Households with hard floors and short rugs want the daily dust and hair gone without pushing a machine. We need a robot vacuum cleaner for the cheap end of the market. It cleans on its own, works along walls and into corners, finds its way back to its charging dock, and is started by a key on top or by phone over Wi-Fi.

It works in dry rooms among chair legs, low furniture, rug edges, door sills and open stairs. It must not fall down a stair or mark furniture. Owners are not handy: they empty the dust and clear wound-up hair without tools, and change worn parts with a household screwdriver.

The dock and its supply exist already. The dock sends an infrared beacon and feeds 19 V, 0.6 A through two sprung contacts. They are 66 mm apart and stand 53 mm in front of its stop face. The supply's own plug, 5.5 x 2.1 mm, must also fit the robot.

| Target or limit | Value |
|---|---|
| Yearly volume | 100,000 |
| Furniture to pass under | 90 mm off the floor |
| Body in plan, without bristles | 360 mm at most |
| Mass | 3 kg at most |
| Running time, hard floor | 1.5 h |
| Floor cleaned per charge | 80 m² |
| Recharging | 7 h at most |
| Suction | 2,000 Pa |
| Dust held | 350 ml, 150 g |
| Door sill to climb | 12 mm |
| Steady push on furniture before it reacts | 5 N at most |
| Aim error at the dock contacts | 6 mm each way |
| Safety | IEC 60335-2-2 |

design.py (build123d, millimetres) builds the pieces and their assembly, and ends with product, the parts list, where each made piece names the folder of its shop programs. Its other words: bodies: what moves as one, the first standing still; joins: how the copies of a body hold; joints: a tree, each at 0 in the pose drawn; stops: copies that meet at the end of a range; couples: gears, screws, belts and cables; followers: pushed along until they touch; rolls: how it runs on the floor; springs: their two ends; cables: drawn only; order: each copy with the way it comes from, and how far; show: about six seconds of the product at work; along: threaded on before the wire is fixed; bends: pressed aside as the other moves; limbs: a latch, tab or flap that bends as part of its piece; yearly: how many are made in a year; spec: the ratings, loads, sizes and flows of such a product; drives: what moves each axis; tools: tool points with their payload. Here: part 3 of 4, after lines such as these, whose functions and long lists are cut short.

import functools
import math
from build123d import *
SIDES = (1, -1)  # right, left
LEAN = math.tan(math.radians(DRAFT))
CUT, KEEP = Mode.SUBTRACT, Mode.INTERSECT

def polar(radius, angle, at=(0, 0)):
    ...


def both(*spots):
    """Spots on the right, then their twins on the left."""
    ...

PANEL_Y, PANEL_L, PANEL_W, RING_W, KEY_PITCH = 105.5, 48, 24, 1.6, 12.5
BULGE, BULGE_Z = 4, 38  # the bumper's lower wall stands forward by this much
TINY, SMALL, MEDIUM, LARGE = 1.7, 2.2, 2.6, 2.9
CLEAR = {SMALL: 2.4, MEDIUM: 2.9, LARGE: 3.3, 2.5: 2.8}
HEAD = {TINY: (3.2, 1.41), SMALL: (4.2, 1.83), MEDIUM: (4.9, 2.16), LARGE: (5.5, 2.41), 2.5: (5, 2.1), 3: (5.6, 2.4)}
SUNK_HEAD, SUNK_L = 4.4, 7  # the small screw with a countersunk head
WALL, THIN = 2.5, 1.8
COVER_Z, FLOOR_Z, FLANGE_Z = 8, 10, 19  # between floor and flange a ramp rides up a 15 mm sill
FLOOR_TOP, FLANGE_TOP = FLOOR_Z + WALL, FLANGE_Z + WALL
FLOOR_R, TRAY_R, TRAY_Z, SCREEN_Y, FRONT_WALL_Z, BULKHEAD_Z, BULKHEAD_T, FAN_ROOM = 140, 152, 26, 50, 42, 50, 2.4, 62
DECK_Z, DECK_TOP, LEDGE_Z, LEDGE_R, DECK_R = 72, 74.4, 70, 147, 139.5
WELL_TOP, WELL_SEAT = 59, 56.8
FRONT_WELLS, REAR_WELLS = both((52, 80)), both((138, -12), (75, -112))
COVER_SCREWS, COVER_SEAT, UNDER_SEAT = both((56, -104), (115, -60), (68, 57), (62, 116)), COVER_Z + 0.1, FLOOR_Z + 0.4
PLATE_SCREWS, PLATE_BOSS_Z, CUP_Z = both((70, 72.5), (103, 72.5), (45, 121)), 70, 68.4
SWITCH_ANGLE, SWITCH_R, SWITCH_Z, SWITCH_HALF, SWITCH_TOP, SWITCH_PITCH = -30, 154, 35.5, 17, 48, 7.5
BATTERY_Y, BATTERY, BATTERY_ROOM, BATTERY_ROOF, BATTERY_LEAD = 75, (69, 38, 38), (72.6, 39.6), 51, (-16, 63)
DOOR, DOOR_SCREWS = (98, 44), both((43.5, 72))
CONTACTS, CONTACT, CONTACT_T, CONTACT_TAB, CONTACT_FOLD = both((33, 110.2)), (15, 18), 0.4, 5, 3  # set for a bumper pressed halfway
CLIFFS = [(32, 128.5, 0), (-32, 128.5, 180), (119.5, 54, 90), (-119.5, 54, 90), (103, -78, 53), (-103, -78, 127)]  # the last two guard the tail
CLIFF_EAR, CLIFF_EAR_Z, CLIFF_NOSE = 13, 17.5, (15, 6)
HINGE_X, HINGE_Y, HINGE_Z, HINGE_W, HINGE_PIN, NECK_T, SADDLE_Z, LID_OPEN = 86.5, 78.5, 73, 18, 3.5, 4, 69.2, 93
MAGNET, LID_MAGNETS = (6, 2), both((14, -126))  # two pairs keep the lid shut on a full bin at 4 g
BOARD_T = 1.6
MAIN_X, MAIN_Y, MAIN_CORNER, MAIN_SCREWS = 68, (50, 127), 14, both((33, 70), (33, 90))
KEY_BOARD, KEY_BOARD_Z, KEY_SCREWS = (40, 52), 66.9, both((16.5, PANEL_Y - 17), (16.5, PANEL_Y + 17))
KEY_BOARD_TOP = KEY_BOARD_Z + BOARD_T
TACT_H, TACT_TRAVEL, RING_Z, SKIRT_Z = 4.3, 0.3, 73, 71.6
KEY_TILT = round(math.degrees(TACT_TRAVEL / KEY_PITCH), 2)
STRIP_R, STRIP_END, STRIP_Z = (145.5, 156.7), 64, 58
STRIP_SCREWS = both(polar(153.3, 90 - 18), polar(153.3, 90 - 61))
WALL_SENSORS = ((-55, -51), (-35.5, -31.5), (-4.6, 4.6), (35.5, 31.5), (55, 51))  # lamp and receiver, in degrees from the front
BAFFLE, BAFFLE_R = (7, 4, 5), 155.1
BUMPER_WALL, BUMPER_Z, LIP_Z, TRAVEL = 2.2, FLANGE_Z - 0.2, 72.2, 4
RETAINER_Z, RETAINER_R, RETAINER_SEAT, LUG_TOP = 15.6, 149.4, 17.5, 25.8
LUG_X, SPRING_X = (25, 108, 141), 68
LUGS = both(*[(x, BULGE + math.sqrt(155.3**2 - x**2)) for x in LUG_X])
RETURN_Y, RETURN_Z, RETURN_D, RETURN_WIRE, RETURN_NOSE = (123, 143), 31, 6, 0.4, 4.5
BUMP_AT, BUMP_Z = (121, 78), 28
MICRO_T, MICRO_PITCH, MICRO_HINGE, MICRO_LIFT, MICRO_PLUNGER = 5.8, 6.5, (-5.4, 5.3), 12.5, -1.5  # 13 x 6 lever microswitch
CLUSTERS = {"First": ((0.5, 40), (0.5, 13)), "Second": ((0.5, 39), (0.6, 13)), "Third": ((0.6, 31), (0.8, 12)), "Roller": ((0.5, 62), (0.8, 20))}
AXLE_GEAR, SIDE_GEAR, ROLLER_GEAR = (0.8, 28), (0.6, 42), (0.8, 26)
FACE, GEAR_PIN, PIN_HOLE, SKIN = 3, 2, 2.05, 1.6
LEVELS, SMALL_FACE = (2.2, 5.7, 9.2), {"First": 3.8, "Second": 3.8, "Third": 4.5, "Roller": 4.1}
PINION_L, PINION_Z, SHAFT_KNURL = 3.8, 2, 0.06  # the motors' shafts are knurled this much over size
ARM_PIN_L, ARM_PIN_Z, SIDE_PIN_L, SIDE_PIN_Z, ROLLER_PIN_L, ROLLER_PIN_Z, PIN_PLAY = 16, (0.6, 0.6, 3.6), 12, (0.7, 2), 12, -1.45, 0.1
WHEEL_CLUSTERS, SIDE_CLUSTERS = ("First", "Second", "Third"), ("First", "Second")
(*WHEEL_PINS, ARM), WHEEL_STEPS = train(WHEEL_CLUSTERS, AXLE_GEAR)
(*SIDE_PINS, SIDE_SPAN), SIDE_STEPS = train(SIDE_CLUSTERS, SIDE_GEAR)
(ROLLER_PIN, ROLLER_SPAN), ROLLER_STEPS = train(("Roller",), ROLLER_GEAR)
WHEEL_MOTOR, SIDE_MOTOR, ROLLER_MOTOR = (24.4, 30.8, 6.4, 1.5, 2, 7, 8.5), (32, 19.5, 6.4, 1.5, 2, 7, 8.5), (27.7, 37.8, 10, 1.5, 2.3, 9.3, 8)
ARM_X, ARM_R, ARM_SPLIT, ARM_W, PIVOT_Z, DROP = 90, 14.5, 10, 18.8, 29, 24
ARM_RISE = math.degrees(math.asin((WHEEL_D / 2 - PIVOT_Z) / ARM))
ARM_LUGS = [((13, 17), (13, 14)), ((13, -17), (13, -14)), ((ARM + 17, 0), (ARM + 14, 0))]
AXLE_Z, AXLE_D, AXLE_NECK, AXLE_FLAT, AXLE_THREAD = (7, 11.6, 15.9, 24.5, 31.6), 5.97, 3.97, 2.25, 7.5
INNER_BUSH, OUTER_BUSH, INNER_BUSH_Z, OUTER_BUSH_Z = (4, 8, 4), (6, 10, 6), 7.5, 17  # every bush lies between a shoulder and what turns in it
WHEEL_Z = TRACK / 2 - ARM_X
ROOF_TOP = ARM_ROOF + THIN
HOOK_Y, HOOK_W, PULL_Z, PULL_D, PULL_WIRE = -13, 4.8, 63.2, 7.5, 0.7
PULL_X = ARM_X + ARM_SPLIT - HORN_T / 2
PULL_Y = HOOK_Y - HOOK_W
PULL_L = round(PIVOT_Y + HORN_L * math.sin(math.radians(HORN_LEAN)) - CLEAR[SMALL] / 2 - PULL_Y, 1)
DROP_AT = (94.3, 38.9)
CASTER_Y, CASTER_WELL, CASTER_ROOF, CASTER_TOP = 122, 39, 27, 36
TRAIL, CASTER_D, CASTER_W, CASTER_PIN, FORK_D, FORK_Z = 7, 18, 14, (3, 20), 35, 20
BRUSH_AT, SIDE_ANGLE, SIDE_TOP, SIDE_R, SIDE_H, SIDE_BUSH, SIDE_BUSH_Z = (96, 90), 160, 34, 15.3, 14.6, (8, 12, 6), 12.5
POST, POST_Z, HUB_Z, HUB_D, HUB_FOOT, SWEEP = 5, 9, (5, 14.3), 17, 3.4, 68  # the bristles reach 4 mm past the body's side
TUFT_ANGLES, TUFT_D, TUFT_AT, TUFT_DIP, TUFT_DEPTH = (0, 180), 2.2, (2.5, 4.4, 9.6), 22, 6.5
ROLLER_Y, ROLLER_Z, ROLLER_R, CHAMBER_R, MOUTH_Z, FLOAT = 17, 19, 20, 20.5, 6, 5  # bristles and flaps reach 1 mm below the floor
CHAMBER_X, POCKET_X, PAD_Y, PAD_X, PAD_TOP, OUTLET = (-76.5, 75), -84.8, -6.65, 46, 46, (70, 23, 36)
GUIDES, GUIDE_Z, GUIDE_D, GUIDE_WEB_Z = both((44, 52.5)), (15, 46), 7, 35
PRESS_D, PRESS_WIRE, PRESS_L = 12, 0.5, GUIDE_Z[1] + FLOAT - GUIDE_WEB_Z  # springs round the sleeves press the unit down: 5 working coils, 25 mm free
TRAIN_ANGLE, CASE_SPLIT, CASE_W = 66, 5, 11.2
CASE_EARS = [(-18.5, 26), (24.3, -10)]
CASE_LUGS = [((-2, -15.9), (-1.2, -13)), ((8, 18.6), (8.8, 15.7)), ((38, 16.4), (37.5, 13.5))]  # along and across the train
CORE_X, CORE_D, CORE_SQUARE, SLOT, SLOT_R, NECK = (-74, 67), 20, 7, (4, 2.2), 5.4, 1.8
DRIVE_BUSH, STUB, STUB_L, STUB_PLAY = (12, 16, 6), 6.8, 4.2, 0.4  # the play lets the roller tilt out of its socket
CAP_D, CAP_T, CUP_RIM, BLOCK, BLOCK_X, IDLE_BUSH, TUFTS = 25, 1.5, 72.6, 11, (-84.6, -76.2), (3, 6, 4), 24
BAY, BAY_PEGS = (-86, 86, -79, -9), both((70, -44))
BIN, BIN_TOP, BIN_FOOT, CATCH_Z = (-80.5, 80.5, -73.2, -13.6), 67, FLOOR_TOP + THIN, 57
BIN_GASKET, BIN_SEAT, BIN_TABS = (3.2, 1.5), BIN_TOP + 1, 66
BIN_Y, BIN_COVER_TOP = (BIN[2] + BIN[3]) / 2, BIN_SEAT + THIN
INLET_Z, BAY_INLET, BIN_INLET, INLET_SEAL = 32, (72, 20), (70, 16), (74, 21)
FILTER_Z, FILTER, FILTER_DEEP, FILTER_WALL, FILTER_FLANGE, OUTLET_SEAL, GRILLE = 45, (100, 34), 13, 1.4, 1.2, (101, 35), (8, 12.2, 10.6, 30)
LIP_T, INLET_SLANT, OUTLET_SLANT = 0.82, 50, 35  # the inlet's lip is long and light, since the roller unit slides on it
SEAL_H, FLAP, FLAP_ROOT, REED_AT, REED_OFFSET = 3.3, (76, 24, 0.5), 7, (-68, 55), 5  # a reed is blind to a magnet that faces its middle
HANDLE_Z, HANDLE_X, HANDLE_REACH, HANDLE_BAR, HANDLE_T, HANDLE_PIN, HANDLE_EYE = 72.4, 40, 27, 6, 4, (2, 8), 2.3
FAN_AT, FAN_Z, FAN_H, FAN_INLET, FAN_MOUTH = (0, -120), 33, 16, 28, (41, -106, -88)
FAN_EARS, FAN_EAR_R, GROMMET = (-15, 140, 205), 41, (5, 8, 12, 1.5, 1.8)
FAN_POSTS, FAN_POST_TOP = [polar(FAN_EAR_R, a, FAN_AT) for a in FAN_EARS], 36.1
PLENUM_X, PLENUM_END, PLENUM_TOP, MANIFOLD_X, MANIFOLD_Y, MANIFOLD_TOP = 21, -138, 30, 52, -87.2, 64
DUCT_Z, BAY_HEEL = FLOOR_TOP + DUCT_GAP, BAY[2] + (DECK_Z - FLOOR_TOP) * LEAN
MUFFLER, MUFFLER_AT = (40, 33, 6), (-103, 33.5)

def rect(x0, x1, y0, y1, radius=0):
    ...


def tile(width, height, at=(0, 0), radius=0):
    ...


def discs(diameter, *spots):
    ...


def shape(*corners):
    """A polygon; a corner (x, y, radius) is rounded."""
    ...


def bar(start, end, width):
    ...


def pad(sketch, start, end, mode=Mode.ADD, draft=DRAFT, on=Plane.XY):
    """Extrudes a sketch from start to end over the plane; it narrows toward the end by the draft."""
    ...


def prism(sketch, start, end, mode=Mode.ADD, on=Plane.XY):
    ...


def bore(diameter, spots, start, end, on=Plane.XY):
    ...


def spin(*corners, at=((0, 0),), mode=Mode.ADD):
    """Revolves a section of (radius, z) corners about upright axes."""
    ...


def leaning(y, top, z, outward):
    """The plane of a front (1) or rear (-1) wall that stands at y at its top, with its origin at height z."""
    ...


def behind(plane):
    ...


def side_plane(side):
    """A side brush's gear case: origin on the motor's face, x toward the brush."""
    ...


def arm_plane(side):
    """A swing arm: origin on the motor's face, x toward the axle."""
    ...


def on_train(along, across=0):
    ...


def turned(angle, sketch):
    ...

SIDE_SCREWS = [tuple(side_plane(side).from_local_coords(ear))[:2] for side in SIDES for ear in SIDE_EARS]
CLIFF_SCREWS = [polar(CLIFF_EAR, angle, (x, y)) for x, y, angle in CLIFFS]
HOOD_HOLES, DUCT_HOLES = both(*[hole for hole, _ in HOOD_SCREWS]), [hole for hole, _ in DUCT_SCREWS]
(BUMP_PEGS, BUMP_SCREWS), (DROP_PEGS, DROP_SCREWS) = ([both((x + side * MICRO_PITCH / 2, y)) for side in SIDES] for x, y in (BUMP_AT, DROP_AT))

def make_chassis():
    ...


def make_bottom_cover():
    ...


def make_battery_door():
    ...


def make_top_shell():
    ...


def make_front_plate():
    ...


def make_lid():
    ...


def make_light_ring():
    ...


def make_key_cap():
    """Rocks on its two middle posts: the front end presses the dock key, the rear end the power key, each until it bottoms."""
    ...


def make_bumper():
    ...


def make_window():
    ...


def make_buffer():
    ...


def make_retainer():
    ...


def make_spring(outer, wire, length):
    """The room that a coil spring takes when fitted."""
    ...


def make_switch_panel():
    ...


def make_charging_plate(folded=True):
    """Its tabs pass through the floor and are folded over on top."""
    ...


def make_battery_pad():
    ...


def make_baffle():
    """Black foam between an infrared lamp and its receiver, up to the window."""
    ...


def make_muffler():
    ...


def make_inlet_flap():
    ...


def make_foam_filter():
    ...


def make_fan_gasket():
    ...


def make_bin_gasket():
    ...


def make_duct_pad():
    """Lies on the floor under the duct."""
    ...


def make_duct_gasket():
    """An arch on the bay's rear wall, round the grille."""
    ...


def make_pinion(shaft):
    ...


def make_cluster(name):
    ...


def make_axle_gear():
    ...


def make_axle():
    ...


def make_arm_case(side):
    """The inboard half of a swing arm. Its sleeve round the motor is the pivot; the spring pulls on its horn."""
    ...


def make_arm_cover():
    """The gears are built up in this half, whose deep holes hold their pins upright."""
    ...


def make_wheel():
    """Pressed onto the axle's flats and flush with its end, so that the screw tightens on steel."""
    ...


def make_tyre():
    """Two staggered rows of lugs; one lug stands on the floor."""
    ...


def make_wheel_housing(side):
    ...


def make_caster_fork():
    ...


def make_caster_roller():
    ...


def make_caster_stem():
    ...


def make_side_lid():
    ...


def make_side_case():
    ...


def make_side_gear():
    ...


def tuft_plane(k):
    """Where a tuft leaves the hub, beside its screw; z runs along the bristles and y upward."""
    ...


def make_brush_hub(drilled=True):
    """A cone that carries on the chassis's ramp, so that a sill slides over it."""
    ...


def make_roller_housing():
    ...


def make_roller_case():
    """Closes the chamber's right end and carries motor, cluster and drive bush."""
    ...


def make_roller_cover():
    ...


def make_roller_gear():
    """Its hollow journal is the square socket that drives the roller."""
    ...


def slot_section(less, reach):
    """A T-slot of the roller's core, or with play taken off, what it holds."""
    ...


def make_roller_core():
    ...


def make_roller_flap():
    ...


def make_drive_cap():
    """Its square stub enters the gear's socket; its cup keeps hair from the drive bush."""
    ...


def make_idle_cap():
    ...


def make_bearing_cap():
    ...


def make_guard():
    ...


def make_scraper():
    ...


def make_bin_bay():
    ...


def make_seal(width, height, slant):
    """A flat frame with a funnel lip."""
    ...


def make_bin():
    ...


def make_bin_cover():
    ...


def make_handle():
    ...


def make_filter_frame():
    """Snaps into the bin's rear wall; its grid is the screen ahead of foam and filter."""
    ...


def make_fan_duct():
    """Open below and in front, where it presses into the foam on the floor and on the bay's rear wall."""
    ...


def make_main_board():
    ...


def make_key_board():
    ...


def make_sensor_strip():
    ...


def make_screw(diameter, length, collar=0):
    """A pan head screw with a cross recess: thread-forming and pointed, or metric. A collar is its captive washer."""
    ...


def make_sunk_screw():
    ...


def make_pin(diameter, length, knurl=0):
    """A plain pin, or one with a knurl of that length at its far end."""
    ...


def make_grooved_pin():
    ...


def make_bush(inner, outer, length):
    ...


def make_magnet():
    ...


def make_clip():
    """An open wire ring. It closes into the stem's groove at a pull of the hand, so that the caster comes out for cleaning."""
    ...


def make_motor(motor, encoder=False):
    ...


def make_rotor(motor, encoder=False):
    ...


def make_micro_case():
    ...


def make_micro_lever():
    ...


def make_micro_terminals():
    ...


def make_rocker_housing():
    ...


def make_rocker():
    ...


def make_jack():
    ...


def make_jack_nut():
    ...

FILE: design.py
def make_tact_case():
    with BuildPart() as case:
        prism(tile(6, 6), 0, 3.5)
        bore(3.6, [(0, 0)], 1.5 - TACT_TRAVEL, 3.5)
    return case.part


def make_tact_button():
    with BuildPart() as button:
        prism(discs(3.5), 1.5, TACT_H)
    return button.part


def make_cliff_sensor():
    with BuildPart() as sensor:
        prism(tile(*CLIFF_NOSE, radius=2), -WALL, 0)
        prism(tile(CLIFF_NOSE[0] + 2, CLIFF_NOSE[1] + 2, radius=2.5), 0, 10)
        prism(bar((6, 0), (CLIFF_EAR, 0), 5), CLIFF_EAR_Z - FLOOR_TOP, CLIFF_EAR_Z - FLOOR_TOP + 1.5)
        prism([tile(5, 4, (side * 3.6, 0), 1) for side in SIDES], -WALL, -WALL + 0.8, CUT)
        bore(CLEAR[SMALL], [(CLIFF_EAR, 0)], 0, 10)
    return sensor.part


def make_reed():
    with BuildPart() as reed:
        prism(tile(14, 5, radius=1), 0, 3.5)
    return reed.part


def make_battery():
    """Four 18650 cells in a square, under shrink film, with the protection board at one end."""
    length, width, height = BATTERY
    with BuildPart() as pack:
        prism(tile(width, height, (0, height / 2), 9.4), -length / 2, length / 2, on=Plane.YZ)
        bore(3, [(side * (width / 2 + 0.6), height / 2) for side in SIDES], -length / 2 + 4, length / 2, Plane.YZ)
    return pack.part


def make_filter():
    """Pleated paper in a card frame. A foam rim seals it and holds it in; a ribbon pulls it out, and the foam filter follows."""
    width, height, deep, pleats = FILTER[0] - 2 * FILTER_WALL - 0.4, FILTER[1] - 2 * FILTER_WALL - 0.4, FILTER_DEEP - SKIN - 3 + FILTER_FLANGE, 16
    fold = [(width * (k / (2 * pleats) - 0.5) * 0.99, 0.2 + (deep - 1.6) * (k % 2)) for k in range(2 * pleats + 1)]
    with BuildPart() as cassette:
        prism(tile(width, height, radius=1.2), 0, deep)
        pad(tile(width + 0.48, height + 0.48, radius=1.24), deep, 3)
        prism(tile(width - 2, height - 2), 0, deep, CUT)
        prism(rect(width / 2 - 16, width / 2 - 0.5, -4, 4), deep, deep + 0.3)
        prism(shape(*fold, *[(x, z + 1.2) for x, z in fold[::-1]]), -height / 2 + 0.8, height / 2 - 0.8, on=Plane.XZ)
    return cassette.part


def make_fan_case():
    reach, near, far = FAN_MOUTH[0], FAN_MOUTH[1] - FAN_AT[1], FAN_MOUTH[2] - FAN_AT[1]
    ears = [polar(FAN_EAR_R, angle) for angle in FAN_EARS]
    with BuildPart() as case:
        prism([discs(2 * far, (2, 0)), rect(2, reach, near, far - 0.2)], 0, FAN_H)
        prism([bar(ear, (0, 0), 12) for ear in ears], 0, GROMMET[3])
        prism([discs(2 * far - 3, (2, 0)), rect(2, reach, near + 1.5, far - 1.7)], 1.5, FAN_H - 1.5, CUT)
        spin((0, FAN_H), (20, FAN_H), (18, FAN_H + 9, 2), (0, FAN_H + 9))
        prism(tile(28, 28, radius=4), FAN_H + 9, FAN_H + 9 + BOARD_T)  # driver board and socket
        prism(tile(5, 10, (-11, 0)), FAN_H + 9 + BOARD_T, FAN_H + 15)
        bore(FAN_INLET, [(0, 0)], 0, 1.5)
        bore(3.04, [(0, 0)], FAN_H - 2, FAN_H + 8)
        bore(GROMMET[1], ears, 0, GROMMET[3])
    return case.part


def make_impeller():
    blade = shape(polar(13, 0), polar(19, 22), polar(25, 38), polar(25, 41), polar(19, 25.5), polar(13, 5))
    with BuildPart() as impeller:
        spin((0, 7), (3, 7), (7, FAN_H - 3.4), (25.2, FAN_H - 3.4), (25.2, FAN_H - 2.2), (1.5, FAN_H - 2.2), (1.5, FAN_H + 7.9), (0, FAN_H + 7.9))
        spin((FAN_INLET / 2, 2.2), (25.2, 5), (25.2, 6), (FAN_INLET / 2, 3.2))
        prism([turned(40 * k, blade) for k in range(9)], 5.4, FAN_H - 3.4)
    return impeller.part


def make_grommet():
    inner, groove, outer, panel, flange = (GROMMET[0] / 2, GROMMET[1] / 2, GROMMET[2] / 2, *GROMMET[3:])
    low, big, small = -panel - flange, 0.4 * flange, 0.2 * flange
    with BuildPart() as grommet:
        spin((inner, low, small), (outer, low, big), (outer, -panel, big), (groove, -panel), (groove, 0), (outer, 0, big), (outer, flange, big), (inner, flange, small))
    return grommet.part


def make_tuft():
    """Nylon bristles that fan out from a fused root. Straight, they would end 15 mm below the floor; they lie bent on it."""
    (x, y, z), half, dip = TUFT_AT, 0.45, math.radians(TUFT_DIP)
    root = Vector(x + 1.9 * math.cos(dip), z - 1.9 * math.sin(dip))
    lands = root.X + (root.Y - half) / math.tan(dip / 2)
    with BuildPart() as tuft:
        with BuildSketch(Plane.XZ):
            with BuildLine():
                for rise in (half, -half):
                    TangentArc((lands, half + rise), root + Vector(0, rise), tangent=(-1, 0))
                Line(root - Vector(0, half), root + Vector(0, half))
                Polyline((lands, 0), (SWEEP, 0), (SWEEP, 2 * half), (lands, 2 * half))
            make_face()
        extrude(amount=SWEEP, both=True)
        prism([shape((x, y + 0.38 * k - 0.16), (SWEEP, y + 1.7 * k - 0.6), (SWEEP, y + 1.7 * k + 0.6), (x, y + 0.38 * k + 0.16)) for k in range(-2, 3)], -1, z + 2, KEEP)
        prism(discs(TUFT_D + 0.04), -TUFT_DEPTH + 0.3, 2.6, on=tuft_plane(0))
    return tuft.part


def make_bristle_strip():
    start, end = CORE_X[0] + 0.1, CORE_X[1] - 0.1
    pitch, foot = (end - start) / TUFTS, CORE_D / 2 + 0.5
    middles = [start + pitch * (k + 0.5) for k in range(TUFTS)]
    with BuildPart() as strip:
        prism(slot_section(0.1, foot), start, end)
        prism([shape((foot, z - 1.4), (ROLLER_R, z - 2.6), (ROLLER_R, z + 2.6), (foot, z + 1.4)) for z in middles], -0.7, 0.7, on=Plane.XZ)
    return strip.part


# Where the units lie
HANDS = {1: "right", -1: "left"}
OVER, ALONG_Y = Rot(180, 0, 0), Rot(-90, 0, 0)
ARMS, SIDE_UNITS = ([plane(side).location for side in SIDES] for plane in (arm_plane, side_plane))
ROLLER_CASE = Plane((CHAMBER_X[1], ROLLER_Y, ROLLER_Z), x_dir=(0, 1, 0), z_dir=(1, 0, 0)).location
ROLLER_TRAIN = ROLLER_CASE * Pos(*on_train(ROLLER_SPAN)) * Rot(0, 0, TRAIN_ANGLE + 180)
ROLLER = ROLLER_TRAIN * Pos(ROLLER_SPAN, 0, -CHAMBER_X[1])
PARKED = 3 * 360 / SIDE_GEAR[1]
BRUSHES = [Pos(*at) * Rot(0, 0, side * (SIDE_ANGLE - PARKED)) for side, at in zip(SIDES, both(BRUSH_AT))]
SWITCH_PANEL = Plane((*polar(SWITCH_R, SWITCH_ANGLE), SWITCH_Z), x_dir=(0, 0, 1), z_dir=polar(1, SWITCH_ANGLE)).location
FILTER_SEAT = leaning(BIN[2], BIN_TOP, FILTER_Z, -1).location
FLAP_SEAT = behind(leaning(BIN[3] - THIN, BIN_TOP, INLET_Z + 2, 1)).location
MICROS = [Pos(side * x, y, z + MICRO_T * (side < 0)) * Rot(0, 180 * (side < 0), 0) for (x, y), z in ((BUMP_AT, BUMP_Z), (DROP_AT, ROOF_TOP)) for side in SIDES]
LINING = Plane((FAN_ROOM + (MUFFLER_AT[1] - FLOOR_TOP) * LEAN, *MUFFLER_AT), x_dir=Axis.Y.direction, z_dir=(-1, 0, LEAN)).location
KEYS = [(0, PANEL_Y + side * KEY_PITCH, KEY_BOARD_TOP) for side in SIDES]
CLIFF_PLACES = [Pos(x, y, FLOOR_TOP) * Rot(0, 0, angle) for x, y, angle in CLIFFS]


def upward(spots, z):
    """Places of screws that are driven from below."""
    return [Pos(x, y, z) * OVER for x, y in spots]


def downward(spots, z):
    return [Pos(x, y, z) for x, y in spots]


if __name__ == "__main__":
    small, small_long, medium, medium_long = make_screw(SMALL, 6.5), make_screw(SMALL, 8), make_screw(MEDIUM, 8), make_screw(MEDIUM, 10)
    case_screw, collar_screw, motor_screw, wheel_screw = make_screw(LARGE, 13), make_screw(MEDIUM, 8, PRESS_D), make_screw(2.5, 4), make_screw(3, 6, 8)
    sunk, switch_screw = make_sunk_screw(), make_screw(TINY, 10)
    pinion, clusters = make_pinion(WHEEL_MOTOR[4]), {name: make_cluster(name) for name in CLUSTERS}
    arm_cover, axle_gear, axle, wheel, tyre = make_arm_cover(), make_axle_gear(), make_axle(), make_wheel(), make_tyre()
    wheel_motor, wheel_rotor, side_motor, side_rotor = make_motor(WHEEL_MOTOR, True), make_rotor(WHEEL_MOTOR, True), make_motor(SIDE_MOTOR), make_rotor(SIDE_MOTOR)
    side_lid, side_case, side_gear, brush_hub, tuft = make_side_lid(), make_side_case(), make_side_gear(), make_brush_hub(), make_tuft()
    inner_bush, outer_bush, side_bush = make_bush(*INNER_BUSH), make_bush(*OUTER_BUSH), make_bush(*SIDE_BUSH)
    arm_pin, side_pin, handle_pin = make_pin(GEAR_PIN, ARM_PIN_L), make_pin(GEAR_PIN, SIDE_PIN_L), make_grooved_pin()
    pull_spring, return_spring = make_spring(PULL_D, PULL_WIRE, PULL_L), make_spring(RETURN_D, RETURN_WIRE, RETURN_Y[1] - RETURN_Y[0])
    micro_case, micro_lever, micro_terminals, tact_case, tact_button = make_micro_case(), make_micro_lever(), make_micro_terminals(), make_tact_case(), make_tact_button()
    flap, bristles, inlet_seal, grommet = make_roller_flap(), make_bristle_strip(), make_seal(*INLET_SEAL, INLET_SLANT), make_grommet()
    press_spring, baffle = make_spring(PRESS_D, PRESS_WIRE, PRESS_L), make_baffle()
    magnet, cliff, contact, battery_pad = make_magnet(), make_cliff_sensor(), make_charging_plate(), make_battery_pad()
    assembly = Compound(children=[
        Location() * make_chassis(),  # Chassis-1
        Location() * make_bottom_cover(),  # Bottom cover-1
        Location() * make_top_shell(),  # Top shell-1
        Location() * make_front_plate(),  # Front plate-1
        Location() * make_lid(),  # Lid-1
        *[place * case_screw for place in upward(FRONT_WELLS + REAR_WELLS, WELL_SEAT)],  # Case screw
        *[place * sunk for place in upward(COVER_SCREWS, COVER_SEAT)],  # Cover screw
        *[place * small for place in upward(PLATE_SCREWS, CUP_Z)],  # Plate screw
        *[place * magnet for z in (DECK_TOP - MAGNET[1], DECK_TOP + 0.2) for place in downward(LID_MAGNETS, z)],  # Magnet
        leaning(BIN[2], BIN_TOP, REED_AT[1], -1).location * Pos(REED_AT[0] + REED_OFFSET, 0) * magnet,  # Magnet-5
        Pos(0, PANEL_Y) * make_light_ring(),  # Light ring-1
        Pos(0, PANEL_Y) * make_key_cap(),  # Key cap-1
        Pos(0, PANEL_Y, KEY_BOARD_Z) * make_key_board(),  # Key board-1
        *[Pos(*key) * tact_case for key in KEYS],  # Key switch
        *[Pos(*key) * tact_button for key in KEYS],  # Key switch button
        *[place * small for place in upward(KEY_SCREWS, KEY_BOARD_Z)],  # Key board screw
        Location() * make_bumper(),  # Bumper-1
        Location() * make_window(),  # Bumper window-1
        Location() * make_buffer(),  # Bumper buffer-1
        Location() * make_retainer(),  # Bumper retainer-1
        *[place * small for place in upward(LUGS, RETAINER_SEAT)],  # Retainer screw
        Pos(0, 0, STRIP_Z + BOARD_T) * Rot(0, 180, 0) * make_sensor_strip(),  # Sensor strip-1
        *[place * small for place in upward(STRIP_SCREWS, STRIP_Z)],  # Strip screw
        *[Rot(0, 0, 90 - sum(pair) / 2) * Pos(BAFFLE_R, 0, STRIP_Z - BAFFLE[2]) * baffle for pair in WALL_SENSORS],  # Sensor baffle
        *[Pos(side * SPRING_X, RETURN_Y[0], RETURN_Z) * ALONG_Y * return_spring for side in SIDES],  # Bumper spring
        *[place * micro_case for place in MICROS],  # Microswitch
        *[place * micro_lever for place in MICROS],  # Microswitch lever
        *[place * micro_terminals for place in MICROS],  # Microswitch terminals
        *[place * switch_screw for place in downward(BUMP_SCREWS, BUMP_Z + MICRO_T) + downward(DROP_SCREWS, ROOF_TOP + MICRO_T)],  # Switch screw
        Location() * make_wheel_housing(1),  # Right wheel housing-1
        Location() * make_wheel_housing(-1),  # Left wheel housing-1
        *[place * medium for place in upward(HOOD_HOLES, UNDER_SEAT)],  # Floor screw
        *[Pos(side * PULL_X, PULL_Y, PULL_Z) * ALONG_Y * pull_spring for side in SIDES],  # Wheel spring
        ARMS[0] * make_arm_case(1),  # Right arm case-1
        ARMS[1] * make_arm_case(-1),  # Left arm case-1
        *[arm * arm_cover for arm in ARMS],  # Arm cover
        *[arm * place * small_long for arm in ARMS for place in upward([hole for hole, _ in ARM_LUGS], ARM_SPLIT - 2)],  # Arm screw
        *[arm * wheel_motor for arm in ARMS],  # Wheel motor
        *[arm * wheel_rotor for arm in ARMS],  # Wheel rotor
        *[unit * Pos(0, side * motor[6], SKIN) * motor_screw for units, motor in ((ARMS, WHEEL_MOTOR), (SIDE_UNITS, SIDE_MOTOR), ([ROLLER_TRAIN], ROLLER_MOTOR)) for unit in units for side in SIDES],  # Motor screw
        *[unit * Pos(0, 0, PINION_Z) * pinion for unit in ARMS + SIDE_UNITS],  # Pinion
        *[unit * Pos(WHEEL_PINS[0], 0, LEVELS[0]) * clusters["First"] for unit in ARMS + SIDE_UNITS],  # First cluster
        *[unit * Pos(WHEEL_PINS[1], 0, LEVELS[1]) * clusters["Second"] for unit in ARMS + SIDE_UNITS],  # Second cluster
        *[arm * Pos(WHEEL_PINS[2], 0, LEVELS[2]) * clusters["Third"] for arm in ARMS],  # Third cluster
        *[arm * Pos(x, 0, z) * arm_pin for arm in ARMS for x, z in zip(WHEEL_PINS, ARM_PIN_Z)],  # Arm pin
        *[arm * Pos(ARM, 0) * axle_gear for arm in ARMS],  # Axle gear
        *[arm * Pos(ARM, 0) * axle for arm in ARMS],  # Axle
        *[arm * Pos(ARM, 0, INNER_BUSH_Z) * inner_bush for arm in ARMS],  # Inner bush
        *[arm * Pos(ARM, 0, OUTER_BUSH_Z) * outer_bush for arm in ARMS],  # Outer bush
        *[arm * Pos(ARM, 0, WHEEL_Z) * wheel for arm in ARMS],  # Wheel
        *[arm * Pos(ARM, 0, WHEEL_Z) * Rot(0, 0, side * (90 + ARM_RISE)) * tyre for side, arm in zip(SIDES, ARMS)],  # Tyre
        *[arm * Pos(ARM, 0, AXLE_Z[4]) * wheel_screw for arm in ARMS],  # Wheel screw

        Pos(0, CASTER_Y) * make_caster_fork(),  # Caster fork-1
        Pos(0, CASTER_Y) * make_caster_stem(),  # Caster stem-1
        Pos(0, CASTER_Y, CASTER_TOP + 0.2) * make_clip(),  # Caster clip-1
        Pos(0, CASTER_Y - TRAIL, CASTER_D / 2) * Rot(0, 90, 0) * make_caster_roller(),  # Caster roller-1
        Pos(-CASTER_PIN[1] / 2, CASTER_Y - TRAIL, CASTER_D / 2) * Rot(0, 90, 0) * make_pin(*CASTER_PIN, knurl=2.2),  # Caster pin-1
        *[unit * side_lid for unit in SIDE_UNITS],  # Side gear lid
        *[unit * side_case for unit in SIDE_UNITS],  # Side gear case
        *[unit * side_motor for unit in SIDE_UNITS],  # Side motor
        *[unit * side_rotor for unit in SIDE_UNITS],  # Side rotor
        *[unit * Pos(x, 0, z) * side_pin for unit in SIDE_UNITS for x, z in zip(SIDE_PINS, SIDE_PIN_Z)],  # Side pin
        *[unit * Pos(SIDE_SPAN, 0) * Rot(0, 0, side * PARKED) * side_gear for side, unit in zip(SIDES, SIDE_UNITS)],  # Side gear
        *[unit * Pos(SIDE_SPAN, 0, SIDE_BUSH_Z) * side_bush for unit in SIDE_UNITS],  # Side bush
        *[place * medium_long for place in downward(SIDE_SCREWS, SIDE_TOP)],  # Side screw
        *[brush * brush_hub for brush in BRUSHES],  # Brush hub
        *[brush * Rot(0, 0, angle) * tuft for brush in BRUSHES for angle in TUFT_ANGLES],  # Tuft
        *[place * medium for place in upward(both(BRUSH_AT), HUB_Z[0] + HEAD[MEDIUM][1])],  # Brush screw
        Location() * make_roller_housing(),  # Roller housing-1
        Location() * make_guard(),  # Roller guard-1
        Location() * make_scraper(),  # Scraper-1
        *[place * collar_screw for place in downward(GUIDES, GUIDE_Z[1] + FLOAT) + downward(FAN_POSTS, FAN_POST_TOP)],  # Collar screw
        *[place * press_spring for place in downward(GUIDES, GUIDE_WEB_Z)],  # Roller spring
        ROLLER_CASE * make_roller_case(),  # Roller gear case-1
        ROLLER_CASE * make_roller_cover(),  # Roller gear cover-1
        *[ROLLER_CASE * place * small for place in downward(CASE_EARS, SKIN) + downward([on_train(*hole) for hole, _ in CASE_LUGS], CASE_SPLIT + 2)],  # Roller screw
        ROLLER_CASE * Pos(0, 0, SKIN - DRIVE_BUSH[2]) * make_bush(*DRIVE_BUSH),  # Drive bush-1
        ROLLER_TRAIN * make_motor(ROLLER_MOTOR),  # Roller motor-1
        ROLLER_TRAIN * make_rotor(ROLLER_MOTOR),  # Roller rotor-1
        ROLLER_TRAIN * Pos(0, 0, ROLLER_MOTOR[5] - PINION_L) * make_pinion(ROLLER_MOTOR[4]),  # Roller pinion-1
        ROLLER_TRAIN * Pos(ROLLER_PIN, 0, CASE_W - SKIN - 0.6) * clusters["Roller"],  # Roller cluster-1
        ROLLER_TRAIN * Pos(ROLLER_PIN, 0, ROLLER_PIN_Z) * make_pin(GEAR_PIN, ROLLER_PIN_L),  # Roller pin-1
        ROLLER_TRAIN * Pos(ROLLER_SPAN, 0) * make_roller_gear(),  # Roller gear-1
        ROLLER * make_roller_core(),  # Roller core-1
        *[ROLLER * Rot(0, 0, angle) * flap for angle in (0, 180)],  # Roller flap
        *[ROLLER * Rot(0, 0, angle) * bristles for angle in (90, 270)],  # Bristle strip
        ROLLER * make_drive_cap(),  # Drive cap-1
        ROLLER * make_idle_cap(),  # Idle cap-1
        ROLLER * Pos(0, 0, CORE_X[0] - 9.5) * make_pin(IDLE_BUSH[0], 16, knurl=6),  # Idle pin-1
        ROLLER * Pos(0, 0, BLOCK_X[1] - IDLE_BUSH[2]) * make_bush(*IDLE_BUSH),  # Idle bush-1
        Pos(-CHAMBER_X[1], 0) * ROLLER_CASE * make_bearing_cap(),  # Bearing cap-1
        Location() * make_bin_bay(),  # Bin bay-1
        leaning(BAY[3], DECK_Z, INLET_Z, 1).location * inlet_seal,  # Inlet seal-1
        behind(leaning(BAY[3] - THIN, DECK_Z, INLET_Z, 1)).location * inlet_seal,  # Inlet seal-2
        behind(leaning(BAY[2] + THIN, DECK_Z, FILTER_Z, -1)).location * make_seal(*OUTLET_SEAL, OUTLET_SLANT),  # Outlet seal-1
        leaning(BAY[2], DECK_Z, REED_AT[1], -1).location * Pos(REED_AT[0], 0) * make_reed(),  # Bin sensor-1
        Location() * make_bin(),  # Bin-1
        Location() * make_bin_cover(),  # Bin cover-1
        Pos(0, BIN_Y, BIN_SEAT - BIN_GASKET[1]) * make_bin_gasket(),  # Bin gasket-1
        Pos(0, BIN_Y, HANDLE_Z) * make_handle(),  # Bin handle-1
        *[Pos(side * (HANDLE_X + 3), BIN_Y, HANDLE_Z) * Rot(0, side * 90, 0) * handle_pin for side in SIDES],  # Handle pin
        FLAP_SEAT * make_inlet_flap(),  # Inlet flap-1
        FILTER_SEAT * make_filter_frame(),  # Filter frame-1
        FILTER_SEAT * Pos(0, 0, SKIN - FILTER_DEEP) * make_foam_filter(),  # Foam filter-1
        FILTER_SEAT * Pos(0, 0, SKIN - FILTER_DEEP + 3) * make_filter(),  # Pleated filter-1
        Location() * make_fan_duct(),  # Fan duct-1
        *[place * medium_long for place in upward(DUCT_HOLES, UNDER_SEAT)],  # Duct screw
        Pos(0, 0, FLOOR_TOP) * make_duct_pad(),  # Duct pad-1
        leaning(BAY[2], DECK_Z, DUCT_Z, -1).location * make_duct_gasket(),  # Duct gasket-1
        Pos(*FAN_AT, PLENUM_TOP) * make_fan_gasket(),  # Fan gasket-1
        Pos(*FAN_AT, FAN_Z) * make_fan_case(),  # Fan-1
        Pos(*FAN_AT, FAN_Z) * make_impeller(),  # Fan impeller-1
        *[Pos(*spot, FAN_Z + GROMMET[3]) * grommet for spot in FAN_POSTS],  # Fan grommet
        LINING * make_muffler(),  # Exhaust foam-1
        Pos(0, BATTERY_Y, FLOOR_Z) * make_battery(),  # Battery-1
        Pos(10, BATTERY_Y, BATTERY_ROOF - 4) * battery_pad,  # Battery pad-1
        Pos(0, BATTERY_Y) * make_battery_door(),  # Battery door-1
        *[place * sunk for place in upward(DOOR_SCREWS, COVER_SEAT)],  # Door screw
        Pos(0, 0, WELL_TOP) * make_main_board(),  # Main board-1
        *[place * medium for place in downward(MAIN_SCREWS, WELL_TOP + BOARD_T)],  # Board screw
        *[Pos(*spot, FLOOR_Z) * contact for spot in CONTACTS],  # Charging plate
        *[place * cliff for place in CLIFF_PLACES],  # Cliff sensor
        *[place * small for place in downward(CLIFF_SCREWS, CLIFF_EAR_Z + 1.5)],  # Cliff screw
        SWITCH_PANEL * make_switch_panel(),  # Switch panel-1
        SWITCH_PANEL * Pos(0, SWITCH_PITCH) * make_rocker_housing(),  # Main switch-1
        SWITCH_PANEL * Pos(0, SWITCH_PITCH) * make_rocker(),  # Main switch rocker-1
        SWITCH_PANEL * Pos(0, -SWITCH_PITCH) * make_jack(),  # Jack-1
        SWITCH_PANEL * Pos(0, -SWITCH_PITCH, -THIN - 4) * make_jack_nut(),  # Jack nut-1
    ])


X, Y, UP, DOWN = [1, 0, 0], [0, 1, 0], [0, 0, 1], [0, 0, -1]
LEFT, REAR = [-1, 0, 0], [0, -1, 0]
WHITE, BLACK, GREY, NATURAL = "#f1f1f1 plastic", "black plastic", "#55585c plastic", "#ece6d2 plastic"


def spot(place, x=0, y=0, z=0):
    return list((place * Pos(x, y, z)).position)


def axis(place, sign=1):
    return list(Plane(place).z_dir * sign)


def copies(name, *numbers):
    return [f"{name}-{k}" for k in numbers]


def made(material, finish, *names, **more):
    return {name: {"folder": name.lower().replace(" ", "_"), "material": material, "finish": finish, **more} for name in names}


def standard(size, *names):
    return {name: {"bought": size} for name in names}


def unit(sold_as, *parts):
    """A bought unit from its parts: (name, material, finish, grams, threads)."""
    return {name: {"bought": sold_as, "material": material, "finish": finish, "grams": grams, **({"threads": threads[0]} if threads else {})} for name, material, finish, grams, *threads in parts}


def thread(male, diameter, pitch, at, start, end):
    return {"male": male, "d": diameter, "pitch": pitch, "from": [*at, start], "to": [*at, end]}


def motor_threads(motor):
    return [thread(False, 2.5, 0.45, (0, side * motor[6]), 0, -3.5) for side in SIDES]


def bush(name, sizes, grams):
    return unit("sintered bronze bush {} x {} x {}".format(*sizes), (name, "sintered bronze SINT-A50, oil-soaked", "bronze", grams))


pieces = {
    **made("ABS", WHITE, "Top shell", "Front plate", "Lid", "Bumper"),
    **made("ABS V-0", BLACK, "Chassis", "Battery door", "Switch panel"),  # flame-retardant
    **made("ABS", BLACK, "Bottom cover", "Bumper retainer", "Right wheel housing", "Left wheel housing", "Wheel", "Bin bay", "Fan duct"),
    **made("ABS", GREY, "Roller housing", "Roller guard", "Bin cover", "Filter frame", "Drive cap", "Idle cap"),
    **made("ABS", "#35b67e plastic", "Bin handle", "Roller core"),
    **made("ABS", "clear", "Bin"),
    **made("PC", WHITE, "Key cap"),
    **made("PC", "#2fd08c plastic", "Light ring"),
    **made("PC", BLACK, "Bumper window"),  # clear to infrared
    **made("PA6-GF30", BLACK, "Right arm case", "Left arm case", "Arm cover", "Side gear lid", "Side gear case", "Roller gear case", "Roller gear cover", "Axle gear"),
    **made("acetal (POM)", NATURAL, "First cluster", "Third cluster", "Roller cluster", "Side gear", "Bearing cap"),
    **made("acetal (POM)", BLACK, "Caster fork"),
    **made("PA6", GREY, "Second cluster", "Roller gear", "Caster roller", "Brush hub"),
    **made("TPE", "black rubber", "Tyre", "Roller flap"),
    **made("rubber EPDM", "black rubber", "Bumper buffer", "Inlet seal", "Outlet seal", "Scraper", "Inlet flap"),
    **made("foam", "dark grey foam", "Battery pad", "Exhaust foam", "Foam filter", "Fan gasket", "Bin gasket", "Duct pad", "Duct gasket"),
    **made("foam", "black foam", "Sensor baffle"),
    **made("brass C360", "brass", "Pinion", "Roller pinion"),
    **made("stainless steel 303", "stainless steel", "Axle", threads=[thread(False, 3, 0.5, (0, 0), AXLE_Z[4], AXLE_Z[4] - AXLE_THREAD)]),
    **made("cold-heading steel C10C", "zinc steel", "Caster stem"),
    **made("stainless steel 304", "stainless steel", "Bumper spring", "Roller spring"),
    **made("spring steel", "steel", "Wheel spring"),
    **made("brass C260", "nickel", "Charging plate", set=True),
    **made("FR4", "green", "Main board", "Key board", "Sensor strip"),
    **standard("TAPPING 1.7x10", "Switch screw"),
    **standard("TAPPING 2.2x6.5", "Plate screw", "Key board screw", "Retainer screw", "Strip screw", "Roller screw", "Cliff screw"),
    **standard("TAPPING 2.2x8", "Arm screw"),
    **standard("TAPPING 2.6x8", "Floor screw", "Brush screw", "Board screw"),
    **standard("TAPPING 2.6x10", "Side screw", "Duct screw"),
    **standard("TAPPING 2.9x13", "Case screw"),
    **standard("ISO7045 M2.5x4", "Motor screw"),  # set with thread lock
    **standard(f"ISO2338 {GEAR_PIN}x{ARM_PIN_L}", "Arm pin"),
    **standard(f"ISO2338 {GEAR_PIN}x{SIDE_PIN_L}", "Side pin"),
    **standard(f"ISO2338 {GEAR_PIN}x{ROLLER_PIN_L}", "Roller pin"),
    "Caster clip": {"bought": "grip ring for a 5 mm castor stem, spring wire 0.5", "material": "spring steel", "finish": "steel", "grams": 0.02, "flexible": True},
    **standard("MAGNET 6x2", "Magnet"),
    **standard("JACK 5.5x2.1", "Jack"),
    **standard("ISO4035 M8x1", "Jack nut"),
    **unit("washer-head tapping screw 2.6 x 8, washer 12", ("Collar screw", "steel", "zinc steel", 1.1, [thread(True, MEDIUM, -1.17, (0, 0), 0, -8)])),
    **unit("countersunk tapping screw 2.2 x 7", *((name, "steel", "zinc steel", 0.2, [thread(True, SMALL, -1, (0, 0), (SMALL - SUNK_HEAD) / 2, -SUNK_L)]) for name in ("Cover screw", "Door screw"))),
    **unit("grooved pin 2 x 8, round head, steel, ISO 8746", ("Handle pin", "mild steel", "zinc steel", 0.25)),
    **unit("axle pin 3 x 20, knurled at one end", ("Caster pin", "stainless steel", "stainless steel", 1.1)),
    **unit("axle pin 3 x 16, knurled at one end", ("Idle pin", "stainless steel", "stainless steel", 0.9)),
    **unit("washer-head screw M3 x 6 with nylon locking patch", ("Wheel screw", "steel", "zinc steel", 0.9, [thread(True, 3, 0.5, (0, 0), 0, -6)])),
    **bush("Inner bush", INNER_BUSH, 1), **bush("Outer bush", OUTER_BUSH, 2), **bush("Side bush", SIDE_BUSH, 2.5), **bush("Drive bush", DRIVE_BUSH, 3.5), **bush("Idle bush", IDLE_BUSH, 0.55),
    **unit("brushed DC motor 370 with Hall encoder, knurled shaft, 12 V 3 W, 5200 rpm", ("Wheel motor", "steel", "zinc steel", 59, motor_threads(WHEEL_MOTOR)), ("Wheel rotor", "steel", "dark grey", 2.5)),
    **unit("flat brushed DC motor 500, knurled shaft, 12 V 1 W, 5600 rpm", ("Side motor", "steel", "zinc steel", 45, motor_threads(SIDE_MOTOR)), ("Side rotor", "steel", "steel", 0.7)),
    **unit("brushed DC motor RS-385, short knurled shaft, 12 V 7 W, 9500 rpm", ("Roller motor", "steel", "zinc steel", 75, motor_threads(ROLLER_MOTOR)), ("Roller rotor", "steel", "steel", 1.5)),
    **unit("brushless suction motor with impeller, volute and driver, 14.4 V 16 W, 20000 rpm, 2000 Pa", ("Fan", "PBT-GF30", BLACK, 145), ("Fan impeller", "PBT-GF30", GREY, 15)),
    **unit("rubber grommet for an 8 mm hole, 8 x 5, 1.5 mm panel", ("Fan grommet", "rubber", "black rubber", 0.45)),
    **unit("lithium-ion battery pack 4S1P 18650, 14.4 V 2600 mAh 5.2 A, with protection board, thermistor and socket", ("Battery", "lithium-ion", "#2f6fc0 plastic", 200)),
    **unit("subminiature microswitch with lever, 13 x 6, 3 A, PCB", ("Microswitch", "pbt", BLACK, 0.45), ("Microswitch lever", "stainless steel 301", "stainless steel", 0.1),
           ("Microswitch terminals", "brass", "silver-plated", 0.066)),
    **unit("rectangular rocker switch 15 x 10.5, cut-out 13.5 x 8.5, 1-pole, 6 A", ("Main switch", "pa66", BLACK, 1.4), ("Main switch rocker", "pa66", BLACK, 0.5)),
    **unit("tactile switch 6 x 6 x 4.3, surface-mount, 1.6 N", ("Key switch", "pa66", BLACK, 0.2), ("Key switch button", "pa66", BLACK, 0.03)),
    **unit("infrared cliff sensor module, 3.3 V 20 mA", ("Cliff sensor", "PC", "#2a1a22 plastic", 2.5)),
    **unit("reed switch in a flat case, 0.5 A", ("Bin sensor", "ABS", BLACK, 0.6)),
    **unit("pleated HEPA filter cassette 97 x 31 x 10, with foam rim and pull ribbon", ("Pleated filter", "filter paper", "white", 9)),
    **unit("tuft of nylon bristles 2.2 x 73", ("Tuft", "nylon bristle", "#3a3a3c plastic", 0.3)),
    **unit("nylon strip brush with T back, 141 x 14.5", ("Bristle strip", "nylon bristle", BLACK, 3)),
}

bodies = {
    "frame": [],
    "lid": ["Lid-1", *copies("Magnet", 3, 4)],
    "keys": ["Key cap-1"],
    "main switch": ["Main switch rocker-1"],
    "bumper": ["Bumper-1", "Bumper window-1", "Bumper buffer-1", "Bumper retainer-1", "Sensor strip-1", *copies("Retainer screw", *range(1, 7)), *copies("Strip screw", 1, 2, 3, 4),
               *copies("Sensor baffle", *range(1, 6))],
    "caster": ["Caster fork-1", "Caster stem-1", "Caster clip-1", "Caster pin-1"],
    "caster roller": ["Caster roller-1"],
    "roller unit": ["Roller housing-1", "Roller guard-1", "Scraper-1", "Roller gear case-1", "Roller gear cover-1", "Drive bush-1", "Roller motor-1", "Roller pin-1", "Idle bush-1", "Bearing cap-1",
                    *copies("Roller screw", 1, 2, 3, 4, 5), *copies("Motor screw", 9, 10)],
    "roller": ["Roller core-1", "Roller gear-1", "Drive cap-1", "Idle cap-1", "Idle pin-1", *copies("Roller flap", 1, 2), *copies("Bristle strip", 1, 2)],
    "roller cluster": ["Roller cluster-1"],
    "roller rotor": ["Roller rotor-1", "Roller pinion-1"],
    "fan": ["Fan impeller-1"],
    "bin": ["Bin-1", "Bin cover-1", "Bin gasket-1", "Inlet flap-1", "Filter frame-1", "Foam filter-1", "Pleated filter-1", "Magnet-5", *copies("Handle pin", 1, 2)],
    "handle": ["Bin handle-1"],
}


def joint(name, on, at, way, kind="hinge", **more):
    return {"name": name, "type": kind, "on": on, "moves": name, "at": at, "axis": way, **more}


joints = [
    joint("lid", "frame", [0, HINGE_Y, HINGE_Z], LEFT, range=[0, LID_OPEN], holds_by="hand"),  # shut, the magnets hold it; open, it leans past centre
    joint("keys", "frame", [0, PANEL_Y, KEY_BOARD_TOP], X, range=[-KEY_TILT, KEY_TILT], holds_by="hand"),  # the two switches' springs level it
    joint("main switch", "frame", spot(SWITCH_PANEL, 0, SWITCH_PITCH, 0.75), list(Plane(SWITCH_PANEL).y_dir), range=[0, 22]),
    joint("bumper", "frame", [0, BULGE, BUMPER_Z], Y, "slide", range=[-TRAVEL, 0]),  # a blow on one side also swings it about the far peg
    joint("caster", "frame", [0, CASTER_Y, CASTER_ROOF], UP),  # greased
    joint("caster roller", "caster", [0, CASTER_Y - TRAIL, CASTER_D / 2], X),
    joint("roller unit", "frame", [0, GUIDES[0][1], GUIDE_Z[0]], UP, "slide", range=[0, FLOAT]),
    joint("roller", "roller unit", spot(ROLLER), LEFT),  # its underside sweeps rearward, up the scraper
    joint("roller cluster", "roller unit", spot(ROLLER_TRAIN, ROLLER_PIN), LEFT),
    joint("roller rotor", "roller unit", spot(ROLLER_TRAIN), LEFT),
    joint("fan", "frame", [*FAN_AT, FAN_Z + FAN_H], DOWN),
    joint("bin", "frame", [0, BIN_Y, BIN_FOOT], UP, "slide", range=[0, 70], comes_out=True, holds_by="hand", after={"lid": LID_OPEN}),
    joint("handle", "bin", [0, BIN_Y, HANDLE_Z], LEFT, range=[0, 180], holds_by="hand", after={"lid": LID_OPEN}),
]
stops = [
    {"joint": "lid", "at": 0, "between": ["Lid-1", "Top shell-1"]},
    {"joint": "lid", "at": LID_OPEN, "between": ["Lid-1", "Front plate-1"]},
    *[{"joint": "bumper", "at": at, "between": ["Bumper retainer-1", "Chassis-1"]} for at in (0, -TRAVEL)],
    {"joint": "roller unit", "at": 0, "between": ["Roller housing-1", "Chassis-1"]},
    {"joint": "roller unit", "at": FLOAT, "between": ["Roller housing-1", "Collar screw-1"]},
    {"joint": "bin", "at": 0, "between": ["Bin-1", "Bin bay-1"]},
    *[{"joint": "handle", "at": at, "between": ["Bin handle-1", "Bin cover-1"]} for at in (0, 180)],
]


def gearing(shafts, gears, steps):
    """Couples from the output back to the motor; shafts, gears and steps go from the motor on, each gear in mesh with the next."""
    return [{"follows": shafts[k], "drive": shafts[k + 1], "ratio": 1 / steps[k], "between": gears[k : k + 2]} for k in reversed(range(len(steps)))]


couples = gearing(["roller rotor", "roller cluster", "roller"], ["Roller pinion-1", "Roller cluster-1", "Roller gear-1"], ROLLER_STEPS)
drives = [
    {"joint": "roller", "by": ["Roller motor-1", "Roller rotor-1"], "rated": 0.043, "peak": 0.12, "speed": 7200},  # 8 mN m, or 22 at the driver's 1.8 A, x 6.7 x 0.8
    {"joint": "fan", "by": ["Fan-1", "Fan impeller-1"], "rated": 0.006, "peak": 0.015, "speed": 120000},
]
followers, springs = [], []
joins = [  # window, buffer, seals, foams, baffles, flap, scraper and bin sensor stick by adhesive tape
    *[[f"Magnet-{n}", host, "glue"] for n, host in enumerate(("Top shell-1", "Top shell-1", "Lid-1", "Lid-1", "Bin-1"), 1)],
    *[[baffle, "Sensor strip-1", "glue"] for baffle in copies("Sensor baffle", *range(1, 6))],
    ["Bumper window-1", "Bumper-1", "glue"], ["Bumper buffer-1", "Bumper-1", "glue"],
    ["Caster stem-1", "Caster fork-1", "press"], ["Caster pin-1", "Caster fork-1", "press"], ["Caster clip-1", "Caster stem-1", "snap"],
    ["Roller guard-1", "Roller housing-1", "snap"], ["Scraper-1", "Roller guard-1", "glue"], ["Drive bush-1", "Roller gear case-1", "press"],
    ["Roller pinion-1", "Roller rotor-1", "press"], ["Idle bush-1", "Bearing cap-1", "press"],
    ["Drive cap-1", "Roller core-1", "glue"], ["Idle cap-1", "Roller core-1", "glue"], ["Idle pin-1", "Idle cap-1", "press"],
    *[[seal, "Bin bay-1", "glue"] for seal in ("Inlet seal-1", "Inlet seal-2", "Outlet seal-1", "Duct gasket-1", "Bin sensor-1")],
    ["Bin cover-1", "Bin-1", "snap"], ["Bin gasket-1", "Bin cover-1", "glue"], ["Inlet flap-1", "Bin-1", "glue"], ["Filter frame-1", "Bin-1", "snap"], ["Pleated filter-1", "Filter frame-1", "press"],
    ["Fan gasket-1", "Fan duct-1", "glue"], *[[foam, "Chassis-1", "glue"] for foam in ("Duct pad-1", "Exhaust foam-1", "Battery pad-1")], ["Main switch-1", "Switch panel-1", "snap"],
]


def put(names, way=UP, travel=90, **more):
    return {"put": [names] if isinstance(names, str) else names, "from": way, "travel": travel, **more}


def first(*names):
    return {"put": list(names)}


def group(name, *steps):
    return {"group": name, "steps": list(steps)}


order, mount_arms, mount_housings = [], [], []
for k, (side, arm, gearbox) in enumerate(zip(SIDES, ARMS, SIDE_UNITS), 1):
    hand, out, back = HANDS[side], axis(arm), axis(arm, -1)
    case, housing = f"{hand.title()} arm case-1", f"{hand.title()} wheel housing-1"
    pins, screws = (copies(name, 3 * k - 2, 3 * k - 1, 3 * k) for name in ("Arm pin", "Arm screw"))
    tufts = copies("Tuft", 2 * k - 1, 2 * k)
    motor_screws, side_pins, side_screws = copies("Motor screw", 2 * k - 1, 2 * k), copies("Side pin", 2 * k - 1, 2 * k), copies("Motor screw", 2 * k + 3, 2 * k + 4)
    wheel_shafts = [f"{hand} wheel rotor", *(f"{hand} wheel {name.lower()}" for name in WHEEL_CLUSTERS), f"{hand} wheel"]
    wheel_gears = [f"Pinion-{k}", *(f"{name} cluster-{k}" for name in WHEEL_CLUSTERS), f"Axle gear-{k}"]
    side_shafts = [f"{hand} brush rotor", *(f"{hand} brush {name.lower()}" for name in SIDE_CLUSTERS), f"{hand} brush"]
    side_gears = [f"Pinion-{k + 2}", *(f"{name} cluster-{k + 2}" for name in SIDE_CLUSTERS), f"Side gear-{k}"]
    bodies |= {shaft: [copy] for shaft, copy in zip(wheel_shafts + side_shafts, wheel_gears + side_gears)}
    bodies[f"{hand} arm"] = [case, f"Arm cover-{k}", f"Wheel motor-{k}", f"Inner bush-{k}", f"Outer bush-{k}", *pins, *screws, *motor_screws]
    bodies[f"{hand} wheel"] += [f"Axle-{k}", f"Wheel-{k}", f"Tyre-{k}", f"Wheel screw-{k}"]
    bodies[f"{hand} brush"] += [f"Brush hub-{k}", f"Brush screw-{k}", *tufts]
    bodies[f"{hand} wheel rotor"].append(f"Wheel rotor-{k}")
    bodies[f"{hand} brush rotor"].append(f"Side rotor-{k}")
    joints.append(joint(f"{hand} arm", "frame", spot(arm), X, range=[0, DROP], lifted=True))
    joints += [joint(shaft, f"{hand} arm", spot(arm, x), X) for shaft, x in zip(wheel_shafts, (0, *WHEEL_PINS, ARM))]
    joints += [joint(shaft, "frame", spot(gearbox, x), [0, 0, side]) for shaft, x in zip(side_shafts, (0, *SIDE_PINS, SIDE_SPAN))]
    stops += [{"joint": f"{hand} arm", "at": at, "between": [case, housing]} for at in (0, DROP)]
    couples += gearing(wheel_shafts, wheel_gears, WHEEL_STEPS) + gearing(side_shafts, side_gears, SIDE_STEPS)
    drives += [{"joint": f"{hand} wheel", "by": [f"Wheel motor-{k}", f"Wheel rotor-{k}"], "rated": 0.15, "peak": 0.5, "speed": 480},  # 4 mN m, or 13 at the driver's 0.6 A, x 55.6 x 0.68
               {"joint": f"{hand} brush", "by": [f"Side motor-{k}", f"Side rotor-{k}"], "rated": 0.03, "peak": 0.12, "speed": 900}]  # 1.3 mN m x 32.3 x 0.73
    springs += [{"copy": f"Wheel spring-{k}", "from": ["frame", [side * PULL_X, PULL_Y, PULL_Z]], "to": [f"{hand} arm", [side * PULL_X, PULL_Y + PULL_L, PULL_Z]]},
                {"copy": f"Roller spring-{k}", "from": ["roller unit", [*GUIDES[k - 1], GUIDE_WEB_Z]], "to": ["frame", [*GUIDES[k - 1], GUIDE_WEB_Z + PRESS_L]]},
                {"copy": f"Bumper spring-{k}", "from": ["frame", [side * SPRING_X, RETURN_Y[0], RETURN_Z]], "to": ["bumper", [side * SPRING_X, RETURN_Y[1], RETURN_Z]]}]
    for n, name, striker in ((k, f"{hand} bump lever", "Bumper-1"), (k + 2, f"{hand} drop lever", case)):
        bodies[name] = [f"Microswitch lever-{n}"]
        joints.append(joint(name, "frame", spot(MICROS[n - 1], *MICRO_HINGE, MICRO_T / 2), axis(MICROS[n - 1], -1), range=[0, 10.5]))
        followers.append({"joint": name, "between": [f"Microswitch lever-{n}", striker], "toward": -1})
    key = ("dock key", "power key")[k - 1]
    bodies[key] = [f"Key switch button-{k}"]
    joints.append(joint(key, "frame", list(KEYS[k - 1]), DOWN, "slide", range=[0, TACT_TRAVEL]))
    followers.append({"joint": key, "between": [f"Key switch button-{k}", "Key cap-1"], "toward": -1})
    joins += [[tuft, f"Brush hub-{k}", "press"] for tuft in tufts]  # driven in over a wire staple
    joins += [[a, b, "press"] for a, b in (
        (f"Inner bush-{k}", case), (f"Outer bush-{k}", f"Arm cover-{k}"), (f"Side bush-{k}", f"Side gear case-{k}"), (f"Axle gear-{k}", f"Axle-{k}"), (f"Handle pin-{k}", "Bin cover-1"),
        (f"Pinion-{k}", f"Wheel rotor-{k}"), (f"Pinion-{k + 2}", f"Side rotor-{k}"), (f"Wheel-{k}", f"Axle-{k}"))]
    joins += [[f"Tyre-{k}", f"Wheel-{k}", "overmould"], [f"Key switch-{k}", "Key board-1", "solder"]]
    joins.append([f"Charging plate-{k}", "Chassis-1", "stake"])  # its two tabs are folded over
    order += [
        group(f"{hand} axle", first(f"Axle-{k}"), put(f"Axle gear-{k}", back, 30)),
        group(f"{hand} wheel", first(f"Wheel-{k}"), {"put": [f"Tyre-{k}"], "in_place": "poured"}),  # injected round the wheel in a second mould
        group(f"{hand} case", first(case), put([f"Wheel motor-{k}", f"Wheel rotor-{k}"], back, 20), put([*motor_screws, f"Inner bush-{k}"], out, 20), put(wheel_gears[0], out, 15)),
        group(f"{hand} arm", first(f"Arm cover-{k}"), put([*pins, f"Outer bush-{k}"], back, 25), put(f"@{hand} axle", back, 35),
              *(put(copy, back, 25) for copy in wheel_gears[-2:0:-1]), put(f"@{hand} case", back, 25), put(screws, back, 20),
              put(f"@{hand} wheel", out, 20), put(f"Wheel screw-{k}", out, 15)),
        group(f"{hand} side lid", first(f"Side gear lid-{k}"), put([f"Side motor-{k}", f"Side rotor-{k}"], UP, 20), put(side_screws, DOWN, 15), put(side_gears[0], DOWN, 15)),
        group(f"{hand} side unit", first(f"Side gear case-{k}"), put([*side_pins, f"Side bush-{k}"], UP, 25), *(put(copy, UP, 30) for copy in side_gears[:0:-1]), put(f"@{hand} side lid", UP, 20)),
        group(f"{hand} brush", first(f"Brush hub-{k}"), *(put(tuft, axis(BRUSHES[k - 1] * tuft_plane(n).location), 12) for n, tuft in enumerate(tufts))),
    ]
    mount_arms.append({"put": [f"@{hand} arm"], "path": [[0, 0, 3], [0, 2, 2.5], [0, 3.5, 3], [0, 0, 80]]})  # past the roller motor
    mount_housings.append(put(housing))

order += [
    group("caster", first("Caster fork-1"), put("Caster stem-1", UP, 15), put("Caster clip-1", UP, 10), put("Caster roller-1", DOWN, 25), put("Caster pin-1", X, 40)),
    group("bearing cap", first("Bearing cap-1"), put("Idle bush-1", X, 10)),
    group("roller", first("Roller core-1"), put(copies("Roller flap", 1, 2) + copies("Bristle strip", 1, 2), X, 150), put("Drive cap-1", X, 15), put("Idle cap-1", LEFT, 15),
          put("Idle pin-1", LEFT, 20), put("@bearing cap", LEFT, 15)),
    group("roller drive", first("Roller gear case-1"), put(["Roller motor-1", "Roller rotor-1"], LEFT, 20), put(["Drive bush-1", "Roller pin-1", *copies("Motor screw", 9, 10)], X, 20),
          put("Roller gear-1", X, 25), put("Roller cluster-1", X, 20), put("Roller pinion-1", X, 15), put("Roller gear cover-1", X, 15), put(copies("Roller screw", 3, 4, 5), X, 15)),
    group("guard", first("Roller guard-1"), put("Scraper-1", DOWN, 10)),
    group("roller unit", first("Roller housing-1"), put("@roller drive", X, 50), put(copies("Roller screw", 1, 2), X, 15),
          {"put": ["@roller"], "turn": {"at": [CORE_X[1] + 3.5, ROLLER_Y, ROLLER_Z - 6], "axis": Y, "angle": -11}, "path": [[-7, 0, -1.3], [0, 0, -50]]},  # into the socket and swung up, as the owner does
          put("@guard", DOWN, 25)),
    group("bay", first("Bin bay-1"), put("Inlet seal-1", Y, 10), put(["Inlet seal-2", "Duct gasket-1", "Bin sensor-1"], REAR, 10), put("Outlet seal-1", Y, 10)),
    group("fan", first("Fan-1", "Fan impeller-1"), put(copies("Fan grommet", 1, 2, 3), DOWN, 10)),
    group("switch panel", first("Switch panel-1"), put(["Main switch-1", "Main switch rocker-1"], axis(SWITCH_PANEL), 25), put("Jack-1", axis(SWITCH_PANEL), 20), put("Jack nut-1", axis(SWITCH_PANEL, -1), 20)),
    group("key board", first("Key board-1"), *(put([f"Key switch-{k}", f"Key switch button-{k}"], UP, 10) for k in (1, 2))),
    group("front plate", first("Front plate-1"), put("Light ring-1", DOWN, 15), put("Key cap-1", DOWN, 15), put("@key board", DOWN, 15), put(copies("Key board screw", 1, 2, 3, 4), DOWN, 15)),
    group("lid", first("Lid-1"), put(copies("Magnet", 3, 4), DOWN, 10)),
    group("filter", first("Filter frame-1"), put("Foam filter-1", axis(FILTER_SEAT), 20), put("Pleated filter-1", axis(FILTER_SEAT), 20)),
    group("bin cover", first("Bin cover-1"), put("Bin gasket-1", DOWN, 20), put("Bin handle-1", UP, 15), put("Handle pin-1", X, 15), put("Handle pin-2", LEFT, 15)),
    group("bin", first("Bin-1"), put(["Inlet flap-1", "Magnet-5"], REAR, 10), put("@filter", axis(FILTER_SEAT), 25), put("@bin cover", UP, 25)),
    group("top", first("Top shell-1"), put(copies("Magnet", 1, 2), UP, 10), put("@lid", UP, 30), put("@front plate", UP, 25), put(copies("Plate screw", *range(1, 7)), DOWN, 60)),
    group("strip", first("Sensor strip-1"), put(copies("Sensor baffle", *range(1, 6)), DOWN, 10)),
    group("bumper", first("Bumper-1"), put(["Bumper window-1", "Bumper buffer-1"], Y, 100), put("@strip", REAR, 160), put(copies("Strip screw", 1, 2, 3, 4), DOWN, 60),
          put(copies("Bumper spring", 1, 2), REAR, 10)),
    first("Chassis-1"),
    put(copies("Charging plate", 1, 2), DOWN, 15), put(copies("Cliff sensor", *range(1, 7))), put(copies("Cliff screw", *range(1, 7))),
    put("@caster", DOWN, 40), put("@switch panel"),
    put("@roller unit"), put(copies("Roller spring", 1, 2)), put(copies("Collar screw", 1, 2)), *mount_arms, *mount_housings, put(copies("Floor screw", *range(1, 7)), DOWN, 20),
    *(put([f"Microswitch-{n}", f"Microswitch lever-{n}", f"Microswitch terminals-{n}"]) for n in (1, 2, 3, 4)), put(copies("Switch screw", 1, 2, 3, 4)),
    put(copies("Wheel spring", 1, 2)),
    put("@right side unit"), put("@left side unit"), put(copies("Side screw", 1, 2, 3, 4)),
    put(["Duct pad-1", "Exhaust foam-1"]), put("@bay"), put("Fan duct-1"), put(copies("Duct screw", 1, 2, 3, 4), DOWN, 20), put("Fan gasket-1"), put("@fan"), put(copies("Collar screw", 3, 4, 5)),
    put("@bin"), put("Main board-1"), put(copies("Board screw", 1, 2, 3, 4)),
    put("@top"), put(copies("Case screw", *range(1, 7)), DOWN, 70),
    put("@bumper", Y, 170), put("Bumper retainer-1", DOWN, 25), put(copies("Retainer screw", *range(1, 7)), DOWN, 25),
